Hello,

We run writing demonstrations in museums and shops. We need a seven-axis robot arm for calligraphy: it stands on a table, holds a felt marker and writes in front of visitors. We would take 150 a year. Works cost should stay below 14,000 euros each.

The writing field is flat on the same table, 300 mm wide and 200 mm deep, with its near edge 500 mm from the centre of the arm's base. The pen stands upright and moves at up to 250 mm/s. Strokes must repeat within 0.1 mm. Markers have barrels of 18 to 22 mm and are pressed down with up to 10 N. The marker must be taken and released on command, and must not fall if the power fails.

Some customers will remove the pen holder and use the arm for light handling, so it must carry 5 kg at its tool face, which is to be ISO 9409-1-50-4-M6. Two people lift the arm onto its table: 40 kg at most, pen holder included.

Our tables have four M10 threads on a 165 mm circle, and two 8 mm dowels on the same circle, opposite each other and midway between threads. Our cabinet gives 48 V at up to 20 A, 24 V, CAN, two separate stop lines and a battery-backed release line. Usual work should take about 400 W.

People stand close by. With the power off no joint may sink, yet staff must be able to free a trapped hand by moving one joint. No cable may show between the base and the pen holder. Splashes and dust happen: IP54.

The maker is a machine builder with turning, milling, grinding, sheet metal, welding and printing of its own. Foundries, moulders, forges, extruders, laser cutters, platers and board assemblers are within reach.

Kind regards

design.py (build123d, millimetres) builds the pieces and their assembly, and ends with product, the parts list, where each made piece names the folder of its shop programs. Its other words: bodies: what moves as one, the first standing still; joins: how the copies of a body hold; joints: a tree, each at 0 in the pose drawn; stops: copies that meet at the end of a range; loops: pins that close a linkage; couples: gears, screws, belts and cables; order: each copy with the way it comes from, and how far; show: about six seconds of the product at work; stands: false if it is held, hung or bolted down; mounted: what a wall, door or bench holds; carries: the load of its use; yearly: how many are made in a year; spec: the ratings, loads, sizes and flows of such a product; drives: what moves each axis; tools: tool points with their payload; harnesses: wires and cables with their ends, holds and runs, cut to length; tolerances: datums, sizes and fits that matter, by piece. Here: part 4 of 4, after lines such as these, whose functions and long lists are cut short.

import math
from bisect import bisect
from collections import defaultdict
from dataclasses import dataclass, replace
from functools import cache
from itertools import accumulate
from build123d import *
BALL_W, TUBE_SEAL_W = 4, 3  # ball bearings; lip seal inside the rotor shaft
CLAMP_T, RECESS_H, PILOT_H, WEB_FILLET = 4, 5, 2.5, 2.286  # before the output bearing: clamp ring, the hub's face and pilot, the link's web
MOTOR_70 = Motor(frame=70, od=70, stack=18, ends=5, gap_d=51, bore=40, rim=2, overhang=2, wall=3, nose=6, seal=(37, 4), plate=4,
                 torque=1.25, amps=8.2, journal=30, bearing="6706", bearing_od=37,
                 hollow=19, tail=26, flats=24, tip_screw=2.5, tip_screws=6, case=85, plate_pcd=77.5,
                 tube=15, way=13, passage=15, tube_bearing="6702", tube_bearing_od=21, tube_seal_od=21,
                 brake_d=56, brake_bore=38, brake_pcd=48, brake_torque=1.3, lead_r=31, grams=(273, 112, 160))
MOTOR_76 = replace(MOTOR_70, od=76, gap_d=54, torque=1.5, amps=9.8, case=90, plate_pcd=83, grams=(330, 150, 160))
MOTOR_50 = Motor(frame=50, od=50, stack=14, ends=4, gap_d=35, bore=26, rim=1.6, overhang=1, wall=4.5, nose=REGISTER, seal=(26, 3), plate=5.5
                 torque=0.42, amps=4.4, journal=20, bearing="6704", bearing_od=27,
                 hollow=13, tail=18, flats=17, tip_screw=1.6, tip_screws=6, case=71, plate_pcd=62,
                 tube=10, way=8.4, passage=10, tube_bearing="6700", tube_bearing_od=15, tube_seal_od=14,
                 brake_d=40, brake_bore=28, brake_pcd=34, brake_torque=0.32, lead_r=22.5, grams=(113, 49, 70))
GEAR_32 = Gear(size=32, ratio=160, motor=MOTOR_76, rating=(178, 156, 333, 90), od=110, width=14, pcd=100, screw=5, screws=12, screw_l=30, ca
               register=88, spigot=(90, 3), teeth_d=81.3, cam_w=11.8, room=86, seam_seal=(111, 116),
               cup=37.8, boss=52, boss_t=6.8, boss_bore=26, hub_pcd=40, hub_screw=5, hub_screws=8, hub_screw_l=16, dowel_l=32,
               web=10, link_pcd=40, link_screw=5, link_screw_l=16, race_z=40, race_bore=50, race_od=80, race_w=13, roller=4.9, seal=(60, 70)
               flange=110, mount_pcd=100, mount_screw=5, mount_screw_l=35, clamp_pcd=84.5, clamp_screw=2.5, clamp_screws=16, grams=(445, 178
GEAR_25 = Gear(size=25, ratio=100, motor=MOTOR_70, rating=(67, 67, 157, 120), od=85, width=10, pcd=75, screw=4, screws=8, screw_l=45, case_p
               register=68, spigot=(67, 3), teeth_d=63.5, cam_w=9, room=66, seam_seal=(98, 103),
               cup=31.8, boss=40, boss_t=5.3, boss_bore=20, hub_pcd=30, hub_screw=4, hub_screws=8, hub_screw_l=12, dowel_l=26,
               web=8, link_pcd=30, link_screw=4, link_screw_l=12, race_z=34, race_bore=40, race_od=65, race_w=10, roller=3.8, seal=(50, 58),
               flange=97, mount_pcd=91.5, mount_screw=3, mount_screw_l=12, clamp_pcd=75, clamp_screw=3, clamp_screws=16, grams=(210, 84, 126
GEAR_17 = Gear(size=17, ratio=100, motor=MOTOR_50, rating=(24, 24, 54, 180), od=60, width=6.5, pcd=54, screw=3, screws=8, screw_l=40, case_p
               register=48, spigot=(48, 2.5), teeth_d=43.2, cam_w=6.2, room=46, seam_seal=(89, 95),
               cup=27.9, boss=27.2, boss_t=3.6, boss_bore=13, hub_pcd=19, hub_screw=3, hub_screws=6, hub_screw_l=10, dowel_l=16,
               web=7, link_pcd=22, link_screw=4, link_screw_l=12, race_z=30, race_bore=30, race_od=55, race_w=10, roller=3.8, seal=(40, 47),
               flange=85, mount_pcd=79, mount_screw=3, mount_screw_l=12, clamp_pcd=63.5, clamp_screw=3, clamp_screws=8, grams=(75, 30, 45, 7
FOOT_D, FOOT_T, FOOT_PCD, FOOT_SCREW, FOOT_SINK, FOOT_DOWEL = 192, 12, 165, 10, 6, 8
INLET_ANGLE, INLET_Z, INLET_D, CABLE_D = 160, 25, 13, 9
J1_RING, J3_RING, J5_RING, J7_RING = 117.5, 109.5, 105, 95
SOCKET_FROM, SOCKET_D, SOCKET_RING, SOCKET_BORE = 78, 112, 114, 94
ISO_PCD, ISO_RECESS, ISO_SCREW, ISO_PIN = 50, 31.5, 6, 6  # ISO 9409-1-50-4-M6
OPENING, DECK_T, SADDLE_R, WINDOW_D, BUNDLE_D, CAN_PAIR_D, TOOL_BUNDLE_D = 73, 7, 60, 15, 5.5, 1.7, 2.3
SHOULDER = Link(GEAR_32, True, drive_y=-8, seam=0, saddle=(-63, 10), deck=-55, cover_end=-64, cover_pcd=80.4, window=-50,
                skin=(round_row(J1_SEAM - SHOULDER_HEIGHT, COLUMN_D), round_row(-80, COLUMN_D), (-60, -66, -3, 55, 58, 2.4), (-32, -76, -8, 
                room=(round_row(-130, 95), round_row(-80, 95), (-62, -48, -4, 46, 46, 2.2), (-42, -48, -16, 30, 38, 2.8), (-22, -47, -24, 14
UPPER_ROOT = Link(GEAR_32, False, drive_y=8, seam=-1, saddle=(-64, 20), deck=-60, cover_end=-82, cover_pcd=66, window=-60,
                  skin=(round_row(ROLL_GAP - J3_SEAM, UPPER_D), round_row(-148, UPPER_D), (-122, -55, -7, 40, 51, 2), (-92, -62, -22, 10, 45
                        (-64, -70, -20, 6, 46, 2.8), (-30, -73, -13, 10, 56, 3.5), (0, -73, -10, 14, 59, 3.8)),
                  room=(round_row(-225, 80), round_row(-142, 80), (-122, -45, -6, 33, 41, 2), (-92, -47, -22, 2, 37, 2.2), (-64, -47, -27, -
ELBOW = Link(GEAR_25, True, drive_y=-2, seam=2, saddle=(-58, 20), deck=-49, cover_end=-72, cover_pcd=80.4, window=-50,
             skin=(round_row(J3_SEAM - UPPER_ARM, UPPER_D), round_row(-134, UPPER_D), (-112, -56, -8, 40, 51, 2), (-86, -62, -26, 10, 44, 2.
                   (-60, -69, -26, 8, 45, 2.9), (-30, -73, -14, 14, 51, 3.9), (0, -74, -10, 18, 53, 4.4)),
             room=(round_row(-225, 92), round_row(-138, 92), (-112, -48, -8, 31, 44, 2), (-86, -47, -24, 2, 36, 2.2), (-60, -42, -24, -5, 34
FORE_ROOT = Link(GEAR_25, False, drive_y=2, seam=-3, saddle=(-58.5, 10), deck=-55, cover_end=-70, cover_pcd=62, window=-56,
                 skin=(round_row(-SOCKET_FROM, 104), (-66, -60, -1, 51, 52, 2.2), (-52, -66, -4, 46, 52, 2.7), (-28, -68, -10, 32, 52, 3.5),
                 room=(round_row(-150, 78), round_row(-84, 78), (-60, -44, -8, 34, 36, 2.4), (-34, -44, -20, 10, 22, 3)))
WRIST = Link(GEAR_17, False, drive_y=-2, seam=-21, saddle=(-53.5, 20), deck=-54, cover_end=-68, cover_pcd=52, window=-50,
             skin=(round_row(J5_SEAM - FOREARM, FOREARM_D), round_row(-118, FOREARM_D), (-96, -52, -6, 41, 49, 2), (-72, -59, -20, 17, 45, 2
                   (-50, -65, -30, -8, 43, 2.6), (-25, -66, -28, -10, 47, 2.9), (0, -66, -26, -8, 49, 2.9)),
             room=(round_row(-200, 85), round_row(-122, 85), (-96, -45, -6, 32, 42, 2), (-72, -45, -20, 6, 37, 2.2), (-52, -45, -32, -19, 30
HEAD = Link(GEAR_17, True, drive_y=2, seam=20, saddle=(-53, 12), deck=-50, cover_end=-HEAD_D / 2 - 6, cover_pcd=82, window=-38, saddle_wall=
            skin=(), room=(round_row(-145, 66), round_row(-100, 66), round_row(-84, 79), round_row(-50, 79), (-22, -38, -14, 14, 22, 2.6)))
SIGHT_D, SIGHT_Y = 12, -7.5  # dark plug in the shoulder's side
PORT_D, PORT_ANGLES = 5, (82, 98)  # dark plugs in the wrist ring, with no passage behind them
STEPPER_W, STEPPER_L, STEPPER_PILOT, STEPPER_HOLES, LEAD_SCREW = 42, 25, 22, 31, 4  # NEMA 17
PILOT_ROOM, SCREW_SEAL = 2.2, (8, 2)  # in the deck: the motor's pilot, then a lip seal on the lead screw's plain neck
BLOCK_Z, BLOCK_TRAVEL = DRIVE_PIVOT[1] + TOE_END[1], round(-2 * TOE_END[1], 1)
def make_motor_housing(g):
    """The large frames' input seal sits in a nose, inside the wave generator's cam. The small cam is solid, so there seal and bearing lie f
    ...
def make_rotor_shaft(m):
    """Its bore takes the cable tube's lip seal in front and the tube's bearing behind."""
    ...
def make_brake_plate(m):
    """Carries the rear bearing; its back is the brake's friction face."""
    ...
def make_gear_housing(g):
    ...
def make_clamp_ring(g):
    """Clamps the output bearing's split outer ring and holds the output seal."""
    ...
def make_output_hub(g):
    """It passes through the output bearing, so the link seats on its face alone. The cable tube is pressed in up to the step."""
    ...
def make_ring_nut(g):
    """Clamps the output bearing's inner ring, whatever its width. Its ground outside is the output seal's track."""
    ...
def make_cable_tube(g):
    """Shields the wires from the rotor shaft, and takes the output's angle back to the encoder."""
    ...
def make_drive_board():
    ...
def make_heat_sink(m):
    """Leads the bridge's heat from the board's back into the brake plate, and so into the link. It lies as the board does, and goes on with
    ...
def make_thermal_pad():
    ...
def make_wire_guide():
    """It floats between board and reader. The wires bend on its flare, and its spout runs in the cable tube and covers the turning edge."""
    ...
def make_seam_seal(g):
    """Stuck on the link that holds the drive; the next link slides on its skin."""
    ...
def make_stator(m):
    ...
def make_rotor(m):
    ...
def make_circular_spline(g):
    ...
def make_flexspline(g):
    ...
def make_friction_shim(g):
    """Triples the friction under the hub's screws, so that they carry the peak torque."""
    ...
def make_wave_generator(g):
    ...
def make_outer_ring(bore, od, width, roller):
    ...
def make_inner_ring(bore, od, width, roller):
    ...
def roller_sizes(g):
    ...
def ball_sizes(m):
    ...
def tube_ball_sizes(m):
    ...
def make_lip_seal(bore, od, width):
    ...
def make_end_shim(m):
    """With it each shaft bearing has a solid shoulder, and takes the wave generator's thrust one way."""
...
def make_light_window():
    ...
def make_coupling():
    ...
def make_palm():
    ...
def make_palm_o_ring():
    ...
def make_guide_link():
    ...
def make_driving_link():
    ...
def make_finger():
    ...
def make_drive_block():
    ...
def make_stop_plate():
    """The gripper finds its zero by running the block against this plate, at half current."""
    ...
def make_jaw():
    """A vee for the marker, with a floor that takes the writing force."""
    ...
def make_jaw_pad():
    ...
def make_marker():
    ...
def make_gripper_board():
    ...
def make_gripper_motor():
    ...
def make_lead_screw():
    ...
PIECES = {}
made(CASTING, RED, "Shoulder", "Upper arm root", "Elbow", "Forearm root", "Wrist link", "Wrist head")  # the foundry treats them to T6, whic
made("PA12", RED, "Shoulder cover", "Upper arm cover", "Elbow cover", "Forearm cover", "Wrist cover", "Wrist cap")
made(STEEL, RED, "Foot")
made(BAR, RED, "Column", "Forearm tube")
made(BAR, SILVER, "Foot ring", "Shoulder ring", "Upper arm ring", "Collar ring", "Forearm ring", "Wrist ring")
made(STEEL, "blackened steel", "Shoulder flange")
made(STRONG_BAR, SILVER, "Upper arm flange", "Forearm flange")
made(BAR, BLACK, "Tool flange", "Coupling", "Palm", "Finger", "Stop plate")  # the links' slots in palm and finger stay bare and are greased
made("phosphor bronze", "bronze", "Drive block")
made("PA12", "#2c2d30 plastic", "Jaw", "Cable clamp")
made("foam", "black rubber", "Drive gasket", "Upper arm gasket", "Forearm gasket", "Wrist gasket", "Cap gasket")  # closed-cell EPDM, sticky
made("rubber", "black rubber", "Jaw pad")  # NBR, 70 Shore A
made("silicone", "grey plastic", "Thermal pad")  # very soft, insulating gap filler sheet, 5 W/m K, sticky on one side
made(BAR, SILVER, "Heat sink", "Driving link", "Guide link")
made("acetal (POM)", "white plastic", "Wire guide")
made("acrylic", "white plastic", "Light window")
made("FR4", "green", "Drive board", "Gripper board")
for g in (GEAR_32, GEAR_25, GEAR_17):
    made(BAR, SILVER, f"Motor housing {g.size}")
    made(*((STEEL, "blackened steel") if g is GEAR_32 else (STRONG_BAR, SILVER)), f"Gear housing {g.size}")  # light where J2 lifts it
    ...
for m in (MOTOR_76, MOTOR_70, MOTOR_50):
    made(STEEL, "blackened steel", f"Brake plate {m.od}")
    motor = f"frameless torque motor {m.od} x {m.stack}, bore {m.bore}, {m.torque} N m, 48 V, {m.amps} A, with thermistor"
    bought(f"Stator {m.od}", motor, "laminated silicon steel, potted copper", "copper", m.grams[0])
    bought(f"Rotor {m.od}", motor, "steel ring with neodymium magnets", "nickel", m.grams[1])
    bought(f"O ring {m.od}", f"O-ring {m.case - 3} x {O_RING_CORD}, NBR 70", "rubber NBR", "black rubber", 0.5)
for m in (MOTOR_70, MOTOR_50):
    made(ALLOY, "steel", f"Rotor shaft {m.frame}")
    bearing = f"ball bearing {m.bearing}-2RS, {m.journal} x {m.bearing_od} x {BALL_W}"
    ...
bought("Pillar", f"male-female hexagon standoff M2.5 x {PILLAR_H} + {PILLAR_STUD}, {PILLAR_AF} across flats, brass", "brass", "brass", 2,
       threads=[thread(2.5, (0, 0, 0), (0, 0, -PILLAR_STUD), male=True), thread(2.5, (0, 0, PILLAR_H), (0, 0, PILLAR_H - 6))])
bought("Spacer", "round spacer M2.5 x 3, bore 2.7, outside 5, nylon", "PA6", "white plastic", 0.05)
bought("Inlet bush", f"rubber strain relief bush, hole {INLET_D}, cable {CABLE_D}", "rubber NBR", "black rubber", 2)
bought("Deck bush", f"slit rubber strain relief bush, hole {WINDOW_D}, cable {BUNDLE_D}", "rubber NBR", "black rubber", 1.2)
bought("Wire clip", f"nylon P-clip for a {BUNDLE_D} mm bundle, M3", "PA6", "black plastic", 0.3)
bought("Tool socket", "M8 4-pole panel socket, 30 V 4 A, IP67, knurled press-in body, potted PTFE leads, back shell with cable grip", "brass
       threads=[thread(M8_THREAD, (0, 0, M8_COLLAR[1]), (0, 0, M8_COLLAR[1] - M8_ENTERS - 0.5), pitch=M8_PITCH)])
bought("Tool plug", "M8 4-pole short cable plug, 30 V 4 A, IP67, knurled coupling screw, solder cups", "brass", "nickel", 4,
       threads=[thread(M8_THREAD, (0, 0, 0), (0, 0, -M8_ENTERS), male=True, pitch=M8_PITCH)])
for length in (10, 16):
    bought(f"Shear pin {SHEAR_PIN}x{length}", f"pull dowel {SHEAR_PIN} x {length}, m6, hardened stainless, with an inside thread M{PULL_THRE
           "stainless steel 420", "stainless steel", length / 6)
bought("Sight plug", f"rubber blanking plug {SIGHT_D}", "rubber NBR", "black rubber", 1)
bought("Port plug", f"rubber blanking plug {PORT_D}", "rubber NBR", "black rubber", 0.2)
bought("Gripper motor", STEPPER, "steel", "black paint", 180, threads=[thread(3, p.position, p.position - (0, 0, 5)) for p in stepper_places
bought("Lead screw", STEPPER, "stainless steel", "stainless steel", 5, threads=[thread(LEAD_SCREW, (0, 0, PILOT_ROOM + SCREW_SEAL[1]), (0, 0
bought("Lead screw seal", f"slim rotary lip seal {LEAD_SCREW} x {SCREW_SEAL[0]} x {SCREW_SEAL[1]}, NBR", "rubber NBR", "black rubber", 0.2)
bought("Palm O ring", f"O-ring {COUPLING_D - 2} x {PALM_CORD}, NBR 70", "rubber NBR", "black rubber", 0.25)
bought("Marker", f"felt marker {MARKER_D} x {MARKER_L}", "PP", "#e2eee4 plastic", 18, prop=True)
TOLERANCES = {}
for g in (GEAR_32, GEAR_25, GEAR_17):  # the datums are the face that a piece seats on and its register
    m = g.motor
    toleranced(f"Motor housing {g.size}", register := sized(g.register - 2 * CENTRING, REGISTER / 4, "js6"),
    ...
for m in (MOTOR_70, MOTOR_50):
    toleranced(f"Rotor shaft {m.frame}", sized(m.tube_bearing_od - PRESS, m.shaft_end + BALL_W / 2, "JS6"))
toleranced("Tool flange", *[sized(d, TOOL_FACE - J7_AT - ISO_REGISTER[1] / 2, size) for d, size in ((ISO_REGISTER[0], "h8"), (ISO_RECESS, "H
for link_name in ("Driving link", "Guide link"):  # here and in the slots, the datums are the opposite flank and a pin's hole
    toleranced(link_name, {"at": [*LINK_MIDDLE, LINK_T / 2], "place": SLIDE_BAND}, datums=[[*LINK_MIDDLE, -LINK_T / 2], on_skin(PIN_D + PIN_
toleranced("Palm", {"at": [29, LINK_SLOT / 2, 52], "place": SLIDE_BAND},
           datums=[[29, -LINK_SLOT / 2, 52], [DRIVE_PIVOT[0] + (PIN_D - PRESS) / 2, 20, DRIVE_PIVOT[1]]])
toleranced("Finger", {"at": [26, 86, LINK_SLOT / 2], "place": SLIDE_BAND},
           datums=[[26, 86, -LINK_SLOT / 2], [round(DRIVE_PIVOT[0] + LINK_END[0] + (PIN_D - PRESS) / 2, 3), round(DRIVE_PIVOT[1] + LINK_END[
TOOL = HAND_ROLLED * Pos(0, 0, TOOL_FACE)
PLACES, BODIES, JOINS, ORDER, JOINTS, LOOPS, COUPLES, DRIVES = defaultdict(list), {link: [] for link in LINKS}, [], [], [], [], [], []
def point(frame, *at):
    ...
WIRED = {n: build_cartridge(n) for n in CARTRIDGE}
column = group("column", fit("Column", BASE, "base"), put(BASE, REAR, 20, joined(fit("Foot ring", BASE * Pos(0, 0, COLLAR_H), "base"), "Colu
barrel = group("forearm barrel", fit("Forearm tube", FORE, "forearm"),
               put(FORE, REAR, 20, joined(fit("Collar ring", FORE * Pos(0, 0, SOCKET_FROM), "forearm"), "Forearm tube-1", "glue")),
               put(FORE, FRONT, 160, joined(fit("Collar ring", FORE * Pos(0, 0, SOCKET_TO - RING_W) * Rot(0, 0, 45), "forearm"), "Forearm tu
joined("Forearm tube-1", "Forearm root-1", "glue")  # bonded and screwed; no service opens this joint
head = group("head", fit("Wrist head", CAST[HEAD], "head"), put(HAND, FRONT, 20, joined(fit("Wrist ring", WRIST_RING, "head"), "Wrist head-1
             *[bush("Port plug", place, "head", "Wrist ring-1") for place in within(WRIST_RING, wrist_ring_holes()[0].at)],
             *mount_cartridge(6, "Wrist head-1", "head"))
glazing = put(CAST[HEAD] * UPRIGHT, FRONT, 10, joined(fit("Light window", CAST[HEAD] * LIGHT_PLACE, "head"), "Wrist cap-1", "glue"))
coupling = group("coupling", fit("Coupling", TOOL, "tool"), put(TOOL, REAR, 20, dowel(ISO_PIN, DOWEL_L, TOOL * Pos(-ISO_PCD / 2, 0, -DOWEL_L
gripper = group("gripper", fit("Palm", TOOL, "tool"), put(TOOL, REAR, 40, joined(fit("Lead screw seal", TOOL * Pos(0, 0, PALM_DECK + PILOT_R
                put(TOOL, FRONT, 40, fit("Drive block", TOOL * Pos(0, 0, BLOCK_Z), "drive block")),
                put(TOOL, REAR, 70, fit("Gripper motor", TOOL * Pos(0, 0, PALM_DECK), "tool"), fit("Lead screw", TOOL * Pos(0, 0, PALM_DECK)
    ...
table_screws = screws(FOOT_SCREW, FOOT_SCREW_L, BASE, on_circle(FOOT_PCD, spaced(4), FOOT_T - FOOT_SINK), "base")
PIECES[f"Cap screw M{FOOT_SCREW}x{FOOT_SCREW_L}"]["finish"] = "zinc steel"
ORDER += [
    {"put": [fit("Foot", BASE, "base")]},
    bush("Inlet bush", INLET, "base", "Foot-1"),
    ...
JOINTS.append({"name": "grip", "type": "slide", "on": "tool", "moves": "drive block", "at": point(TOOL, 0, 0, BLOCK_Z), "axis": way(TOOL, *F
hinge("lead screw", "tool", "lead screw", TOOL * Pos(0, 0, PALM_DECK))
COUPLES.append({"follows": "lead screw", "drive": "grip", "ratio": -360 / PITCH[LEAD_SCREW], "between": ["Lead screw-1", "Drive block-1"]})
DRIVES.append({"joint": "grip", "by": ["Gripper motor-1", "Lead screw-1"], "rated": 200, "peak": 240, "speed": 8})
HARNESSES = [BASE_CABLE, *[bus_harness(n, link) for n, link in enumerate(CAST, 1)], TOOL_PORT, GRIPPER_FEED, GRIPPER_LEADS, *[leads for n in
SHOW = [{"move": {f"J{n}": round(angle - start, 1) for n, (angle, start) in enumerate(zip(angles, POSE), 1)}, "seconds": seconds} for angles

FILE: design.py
def copies(piece, shape):
    return [place * shape for place in PLACES[piece]]


if __name__ == "__main__":
    assembly = Compound(children=[
        *copies("Shoulder", make_shoulder()),  # Shoulder
        *copies("Upper arm root", make_upper_arm_root()),  # Upper arm root
        *copies("Elbow", make_elbow()),  # Elbow
        *copies("Forearm root", make_forearm_root()),  # Forearm root
        *copies("Wrist link", make_wrist_link()),  # Wrist link
        *copies("Wrist head", make_wrist_head()),  # Wrist head
        *copies("Shoulder cover", make_cover(SHOULDER)),  # Shoulder cover
        *copies("Upper arm cover", make_cover(UPPER_ROOT)),  # Upper arm cover
        *copies("Elbow cover", make_cover(ELBOW)),  # Elbow cover
        *copies("Forearm cover", make_cover(FORE_ROOT)),  # Forearm cover
        *copies("Wrist cover", make_cover(WRIST)),  # Wrist cover
        *copies("Wrist cap", make_wrist_cap()),  # Wrist cap
        *copies("Foot", make_foot()),  # Foot
        *copies("Column", make_column()),  # Column
        *copies("Forearm tube", make_forearm_tube()),  # Forearm tube
        *copies("Foot ring", make_ring(J1_RING, 0)),  # Foot ring
        *copies("Shoulder ring", make_ring(J1_RING, 8, SHOULDER_MOUTH.pins)),  # Shoulder ring
        *copies("Upper arm ring", make_ring(J3_RING, 8, ELBOW_MOUTH.pins)),  # Upper arm ring
        *copies("Collar ring", make_ring(SOCKET_RING, 4)),  # Collar ring
        *copies("Forearm ring", make_ring(J5_RING, 8, WRIST_MOUTH.pins)),  # Forearm ring
        *copies("Wrist ring", make_wrist_ring()),  # Wrist ring
        *copies("Shoulder flange", make_roll_flange(GEAR_32, SHOULDER_MOUTH)),  # Shoulder flange
        *copies("Upper arm flange", make_upper_arm_flange()),  # Upper arm flange
        *copies("Forearm flange", make_roll_flange(GEAR_17, WRIST_MOUTH)),  # Forearm flange
        *copies("Tool flange", make_tool_flange()),  # Tool flange
        *copies("Coupling", make_coupling()),  # Coupling
        *copies("Palm", make_palm()),  # Palm
        *copies("Driving link", make_driving_link()),  # Driving link
        *copies("Guide link", make_guide_link()),  # Guide link
        *copies("Finger", make_finger()),  # Finger
        *copies("Drive block", make_drive_block()),  # Drive block
        *copies("Jaw", make_jaw()),  # Jaw
        *copies("Jaw pad", make_jaw_pad()),  # Jaw pad
        *copies("Stop plate", make_stop_plate()),  # Stop plate
        *copies("Cable clamp", make_cable_clamp()),  # Cable clamp
        *copies("Drive gasket", make_gasket(SHOULDER)),  # Drive gasket
        *copies("Upper arm gasket", make_gasket(UPPER_ROOT)),  # Upper arm gasket
        *copies("Forearm gasket", make_gasket(FORE_ROOT)),  # Forearm gasket
        *copies("Wrist gasket", make_gasket(WRIST)),  # Wrist gasket
        *copies("Cap gasket", make_gasket(HEAD)),  # Cap gasket
        *copies("Seam seal 32", make_seam_seal(GEAR_32)),  # Seam seal 32
        *copies("Seam seal 25", make_seam_seal(GEAR_25)),  # Seam seal 25
        *copies("Seam seal 17", make_seam_seal(GEAR_17)),  # Seam seal 17
        *copies("Heat sink", make_heat_sink(MOTOR_70)),  # Heat sink
        *copies("Thermal pad", make_thermal_pad()),  # Thermal pad
        *copies("Wire guide", make_wire_guide()),  # Wire guide
        *copies("Light window", make_light_window()),  # Light window
        *copies("Drive board", make_drive_board()),  # Drive board
        *copies("Gripper board", make_gripper_board()),  # Gripper board
        *copies("Motor housing 32", make_motor_housing(GEAR_32)),  # Motor housing 32
        *copies("Gear housing 32", make_gear_housing(GEAR_32)),  # Gear housing 32
        *copies("Clamp ring 32", make_clamp_ring(GEAR_32)),  # Clamp ring 32
        *copies("Output hub 32", make_output_hub(GEAR_32)),  # Output hub 32
        *copies("Ring nut 32", make_ring_nut(GEAR_32)),  # Ring nut 32
        *copies("Cable tube 32", make_cable_tube(GEAR_32)),  # Cable tube 32
        *copies("Circular spline 32", make_circular_spline(GEAR_32)),  # Circular spline 32
        *copies("Flexspline 32", make_flexspline(GEAR_32)),  # Flexspline 32
        *copies("Wave generator 32", make_wave_generator(GEAR_32)),  # Wave generator 32
        *copies("Output bearing outer ring 32", make_outer_ring(*roller_sizes(GEAR_32))),  # Output bearing outer ring 32
        *copies("Output bearing inner ring 32", make_inner_ring(*roller_sizes(GEAR_32))),  # Output bearing inner ring 32
        *copies("Friction shim 32", make_friction_shim(GEAR_32)),  # Friction shim 32
        *copies("Output seal 32", make_lip_seal(*GEAR_32.seal, CLAMP_T)),  # Output seal 32
        *copies("Motor housing 25", make_motor_housing(GEAR_25)),  # Motor housing 25
        *copies("Gear housing 25", make_gear_housing(GEAR_25)),  # Gear housing 25
        *copies("Clamp ring 25", make_clamp_ring(GEAR_25)),  # Clamp ring 25
        *copies("Output hub 25", make_output_hub(GEAR_25)),  # Output hub 25
        *copies("Ring nut 25", make_ring_nut(GEAR_25)),  # Ring nut 25
        *copies("Cable tube 25", make_cable_tube(GEAR_25)),  # Cable tube 25
        *copies("Circular spline 25", make_circular_spline(GEAR_25)),  # Circular spline 25
        *copies("Flexspline 25", make_flexspline(GEAR_25)),  # Flexspline 25
        *copies("Wave generator 25", make_wave_generator(GEAR_25)),  # Wave generator 25
        *copies("Output bearing outer ring 25", make_outer_ring(*roller_sizes(GEAR_25))),  # Output bearing outer ring 25
        *copies("Output bearing inner ring 25", make_inner_ring(*roller_sizes(GEAR_25))),  # Output bearing inner ring 25
        *copies("Friction shim 25", make_friction_shim(GEAR_25)),  # Friction shim 25
        *copies("Output seal 25", make_lip_seal(*GEAR_25.seal, CLAMP_T)),  # Output seal 25
        *copies("Motor housing 17", make_motor_housing(GEAR_17)),  # Motor housing 17
        *copies("Gear housing 17", make_gear_housing(GEAR_17)),  # Gear housing 17
        *copies("Clamp ring 17", make_clamp_ring(GEAR_17)),  # Clamp ring 17
        *copies("Output hub 17", make_output_hub(GEAR_17)),  # Output hub 17
        *copies("Ring nut 17", make_ring_nut(GEAR_17)),  # Ring nut 17
        *copies("Cable tube 17", make_cable_tube(GEAR_17)),  # Cable tube 17
        *copies("Circular spline 17", make_circular_spline(GEAR_17)),  # Circular spline 17
        *copies("Flexspline 17", make_flexspline(GEAR_17)),  # Flexspline 17
        *copies("Wave generator 17", make_wave_generator(GEAR_17)),  # Wave generator 17
        *copies("Output bearing outer ring 17", make_outer_ring(*roller_sizes(GEAR_17))),  # Output bearing outer ring 17
        *copies("Output bearing inner ring 17", make_inner_ring(*roller_sizes(GEAR_17))),  # Output bearing inner ring 17
        *copies("Friction shim 17", make_friction_shim(GEAR_17)),  # Friction shim 17
        *copies("Output seal 17", make_lip_seal(*GEAR_17.seal, CLAMP_T)),  # Output seal 17
        *copies("Brake plate 76", make_brake_plate(MOTOR_76)),  # Brake plate 76
        *copies("Stator 76", make_stator(MOTOR_76)),  # Stator 76
        *copies("Rotor 76", make_rotor(MOTOR_76)),  # Rotor 76
        *copies("O ring 76", make_o_ring(MOTOR_76)),  # O ring 76
        *copies("Rotor shaft 70", make_rotor_shaft(MOTOR_70)),  # Rotor shaft 70
        *copies("Brake plate 70", make_brake_plate(MOTOR_70)),  # Brake plate 70
        *copies("Stator 70", make_stator(MOTOR_70)),  # Stator 70
        *copies("Rotor 70", make_rotor(MOTOR_70)),  # Rotor 70
        *copies("Shaft bearing outer ring 70", make_outer_ring(*ball_sizes(MOTOR_70))),  # Shaft bearing outer ring 70
        *copies("Shaft bearing inner ring 70", make_inner_ring(*ball_sizes(MOTOR_70))),  # Shaft bearing inner ring 70
        *copies("Brake body 70", make_brake_body(MOTOR_70)),  # Brake body 70
        *copies("Brake disc 70", make_brake_disc(MOTOR_70)),  # Brake disc 70
        *copies("Motor encoder ring 70", make_motor_encoder_ring(MOTOR_70)),  # Motor encoder ring 70
        *copies("Output encoder ring 70", make_output_encoder_ring(MOTOR_70)),  # Output encoder ring 70
        *copies("Encoder reader 70", make_encoder_reader(MOTOR_70)),  # Encoder reader 70
        *copies("Input seal 70", make_lip_seal(MOTOR_70.journal, *MOTOR_70.seal)),  # Input seal 70
        *copies("End shim 70", make_end_shim(MOTOR_70)),  # End shim 70
        *copies("Tube seal 70", make_lip_seal(MOTOR_70.tube, MOTOR_70.tube_seal_od, TUBE_SEAL_W)),  # Tube seal 70
        *copies("Tube bearing outer ring 70", make_outer_ring(*tube_ball_sizes(MOTOR_70))),  # Tube bearing outer ring 70
        *copies("Tube bearing inner ring 70", make_inner_ring(*tube_ball_sizes(MOTOR_70))),  # Tube bearing inner ring 70
        *copies("O ring 70", make_o_ring(MOTOR_70)),  # O ring 70
        *copies("Tube grommet 70", make_grommet(MOTOR_70.passage + 0.1, MOTOR_70.way, 3, 0.8)),  # Tube grommet 70
        *copies("Rotor shaft 50", make_rotor_shaft(MOTOR_50)),  # Rotor shaft 50
        *copies("Brake plate 50", make_brake_plate(MOTOR_50)),  # Brake plate 50
        *copies("Stator 50", make_stator(MOTOR_50)),  # Stator 50
        *copies("Rotor 50", make_rotor(MOTOR_50)),  # Rotor 50
        *copies("Shaft bearing outer ring 50", make_outer_ring(*ball_sizes(MOTOR_50))),  # Shaft bearing outer ring 50
        *copies("Shaft bearing inner ring 50", make_inner_ring(*ball_sizes(MOTOR_50))),  # Shaft bearing inner ring 50
        *copies("Brake body 50", make_brake_body(MOTOR_50)),  # Brake body 50
        *copies("Brake disc 50", make_brake_disc(MOTOR_50)),  # Brake disc 50
        *copies("Motor encoder ring 50", make_motor_encoder_ring(MOTOR_50)),  # Motor encoder ring 50
        *copies("Output encoder ring 50", make_output_encoder_ring(MOTOR_50)),  # Output encoder ring 50
        *copies("Encoder reader 50", make_encoder_reader(MOTOR_50)),  # Encoder reader 50
        *copies("Input seal 50", make_lip_seal(MOTOR_50.journal, *MOTOR_50.seal)),  # Input seal 50
        *copies("End shim 50", make_end_shim(MOTOR_50)),  # End shim 50
        *copies("Tube seal 50", make_lip_seal(MOTOR_50.tube, MOTOR_50.tube_seal_od, TUBE_SEAL_W)),  # Tube seal 50
        *copies("Tube bearing outer ring 50", make_outer_ring(*tube_ball_sizes(MOTOR_50))),  # Tube bearing outer ring 50
        *copies("Tube bearing inner ring 50", make_inner_ring(*tube_ball_sizes(MOTOR_50))),  # Tube bearing inner ring 50
        *copies("O ring 50", make_o_ring(MOTOR_50)),  # O ring 50
        *copies("Tube grommet 50", make_grommet(MOTOR_50.passage + 0.1, MOTOR_50.way, 3, 0.8)),  # Tube grommet 50
        *copies("Pillar", make_pillar()),  # Pillar
        *copies("Spacer", make_spacer()),  # Spacer
        *copies("Inlet bush", make_grommet(INLET_D, CABLE_D, 16, 2)),  # Inlet bush
        *copies("Lead sleeve 70", make_lead_sleeve(MOTOR_70)),  # Lead sleeve 70
        *copies("Lead sleeve 50", make_lead_sleeve(MOTOR_50)),  # Lead sleeve 50
        *copies("Deck bush", make_grommet(WINDOW_D, BUNDLE_D, 5, 0.8)),  # Deck bush
        *copies("Wire clip", make_wire_clip()),  # Wire clip
        *copies("Tool socket", make_tool_socket()),  # Tool socket
        *copies("Tool plug", make_tool_plug()),  # Tool plug
        *copies("Shear pin 6x10", make_shear_pin(10)),  # Shear pin 6x10
        *copies("Shear pin 6x16", make_shear_pin(16)),  # Shear pin 6x16
        *copies("Sight plug", make_plug(SIGHT_D)),  # Sight plug
        *copies("Port plug", make_plug(PORT_D)),  # Port plug
        *copies("Gripper motor", make_gripper_motor()),  # Gripper motor
        *copies("Lead screw", make_lead_screw()),  # Lead screw
        *copies("Lead screw seal", make_lip_seal(LEAD_SCREW, *SCREW_SEAL)),  # Lead screw seal
        *copies("Palm O ring", make_palm_o_ring()),  # Palm O ring
        *copies("Marker", make_marker()),  # Marker
        *copies("Cap screw M1.6x8", make_cap_screw(1.6, 8)),  # Cap screw M1.6x8
        *copies("Cap screw M2.5x8", make_cap_screw(2.5, 8)),  # Cap screw M2.5x8
        *copies("Cap screw M2.5x10", make_cap_screw(2.5, 10)),  # Cap screw M2.5x10
        *copies("Cap screw M2.5x12", make_cap_screw(2.5, 12)),  # Cap screw M2.5x12
        *copies("Cap screw M2.5x16", make_cap_screw(2.5, 16)),  # Cap screw M2.5x16
        *copies("Cap screw M3x8", make_cap_screw(3, 8)),  # Cap screw M3x8
        *copies("Cap screw M3x10", make_cap_screw(3, 10)),  # Cap screw M3x10
        *copies("Cap screw M3x12", make_cap_screw(3, 12)),  # Cap screw M3x12
        *copies("Cap screw M3x40", make_cap_screw(3, 40)),  # Cap screw M3x40
        *copies("Cap screw M4x8", make_cap_screw(4, 8)),  # Cap screw M4x8
        *copies("Cap screw M4x12", make_cap_screw(4, 12)),  # Cap screw M4x12
        *copies("Cap screw M4x40", make_cap_screw(4, 40)),  # Cap screw M4x40
        *copies("Cap screw M4x45", make_cap_screw(4, 45)),  # Cap screw M4x45
        *copies("Cap screw M5x16", make_cap_screw(5, 16)),  # Cap screw M5x16
        *copies("Cap screw M5x30", make_cap_screw(5, 30)),  # Cap screw M5x30
        *copies("Cap screw M5x35", make_cap_screw(5, 35)),  # Cap screw M5x35
        *copies("Cap screw M6x40", make_cap_screw(6, 40)),  # Cap screw M6x40
        *copies("Cap screw M10x20", make_cap_screw(10, 20)),  # Cap screw M10x20
        *copies("Dowel 3x12", make_dowel(3, 12)),  # Dowel 3x12
        *copies("Dowel 4x16", make_dowel(4, 16)),  # Dowel 4x16
        *copies("Dowel 4x26", make_dowel(4, 26)),  # Dowel 4x26
        *copies("Dowel 5x12", make_dowel(5, 12)),  # Dowel 5x12
        *copies("Dowel 5x28", make_dowel(5, 28)),  # Dowel 5x28
        *copies("Dowel 5x32", make_dowel(5, 32)),  # Dowel 5x32
        *copies("Dowel 5x50", make_dowel(5, 50)),  # Dowel 5x50
        *copies("Dowel 6x12", make_dowel(6, 12)),  # Dowel 6x12
        *copies("Sunk screw M2.5x10", make_sunk_screw(2.5, 10)),  # Sunk screw M2.5x10
        *copies("Sunk screw M3x8", make_sunk_screw(3, 8)),  # Sunk screw M3x8
        *copies("Sunk screw M3x10", make_sunk_screw(3, 10)),  # Sunk screw M3x10
        *copies("Sunk screw M4x8", make_sunk_screw(4, 8)),  # Sunk screw M4x8
        *copies("Sunk screw M4x12", make_sunk_screw(4, 12)),  # Sunk screw M4x12
        *copies("Sunk screw M4x14", make_sunk_screw(4, 14)),  # Sunk screw M4x14
        *copies("Sunk screw M6x16", make_sunk_screw(6, 16)),  # Sunk screw M6x16
    ])

product = {
    "name": "Seven-axis calligraphy robot arm",
    "yearly": 150,
    "pieces": PIECES,
    "tolerances": TOLERANCES,
    "bodies": BODIES,
    "joins": JOINS,
    "joints": JOINTS,
    "stops": [{"joint": "grip", "at": BLOCK_TRAVEL, "between": ["Drive block-1", "Stop plate-1"]}],
    "loops": LOOPS,
    "couples": COUPLES,
    "drives": DRIVES,
    "tools": [{"on": "Tool flange-1", "at": point(TOOL), "payload_kg": 5}],
    "carries": [{"on": ["Tool flange-1"], "newtons": 49}],
    "harnesses": HARNESSES,
    "order": ORDER,
    "show": SHOW,
    "stands": False,
    "mounted": ["Foot-1", *table_screws["put"]],
    "spec": {"grams": 35000, "volts": 48, "watts": 400, "ip": 54, "mates": [["Foot-1", f"PCD {FOOT_PCD}"], ["Tool flange-1", f"PCD {ISO_PCD}"]]},
}
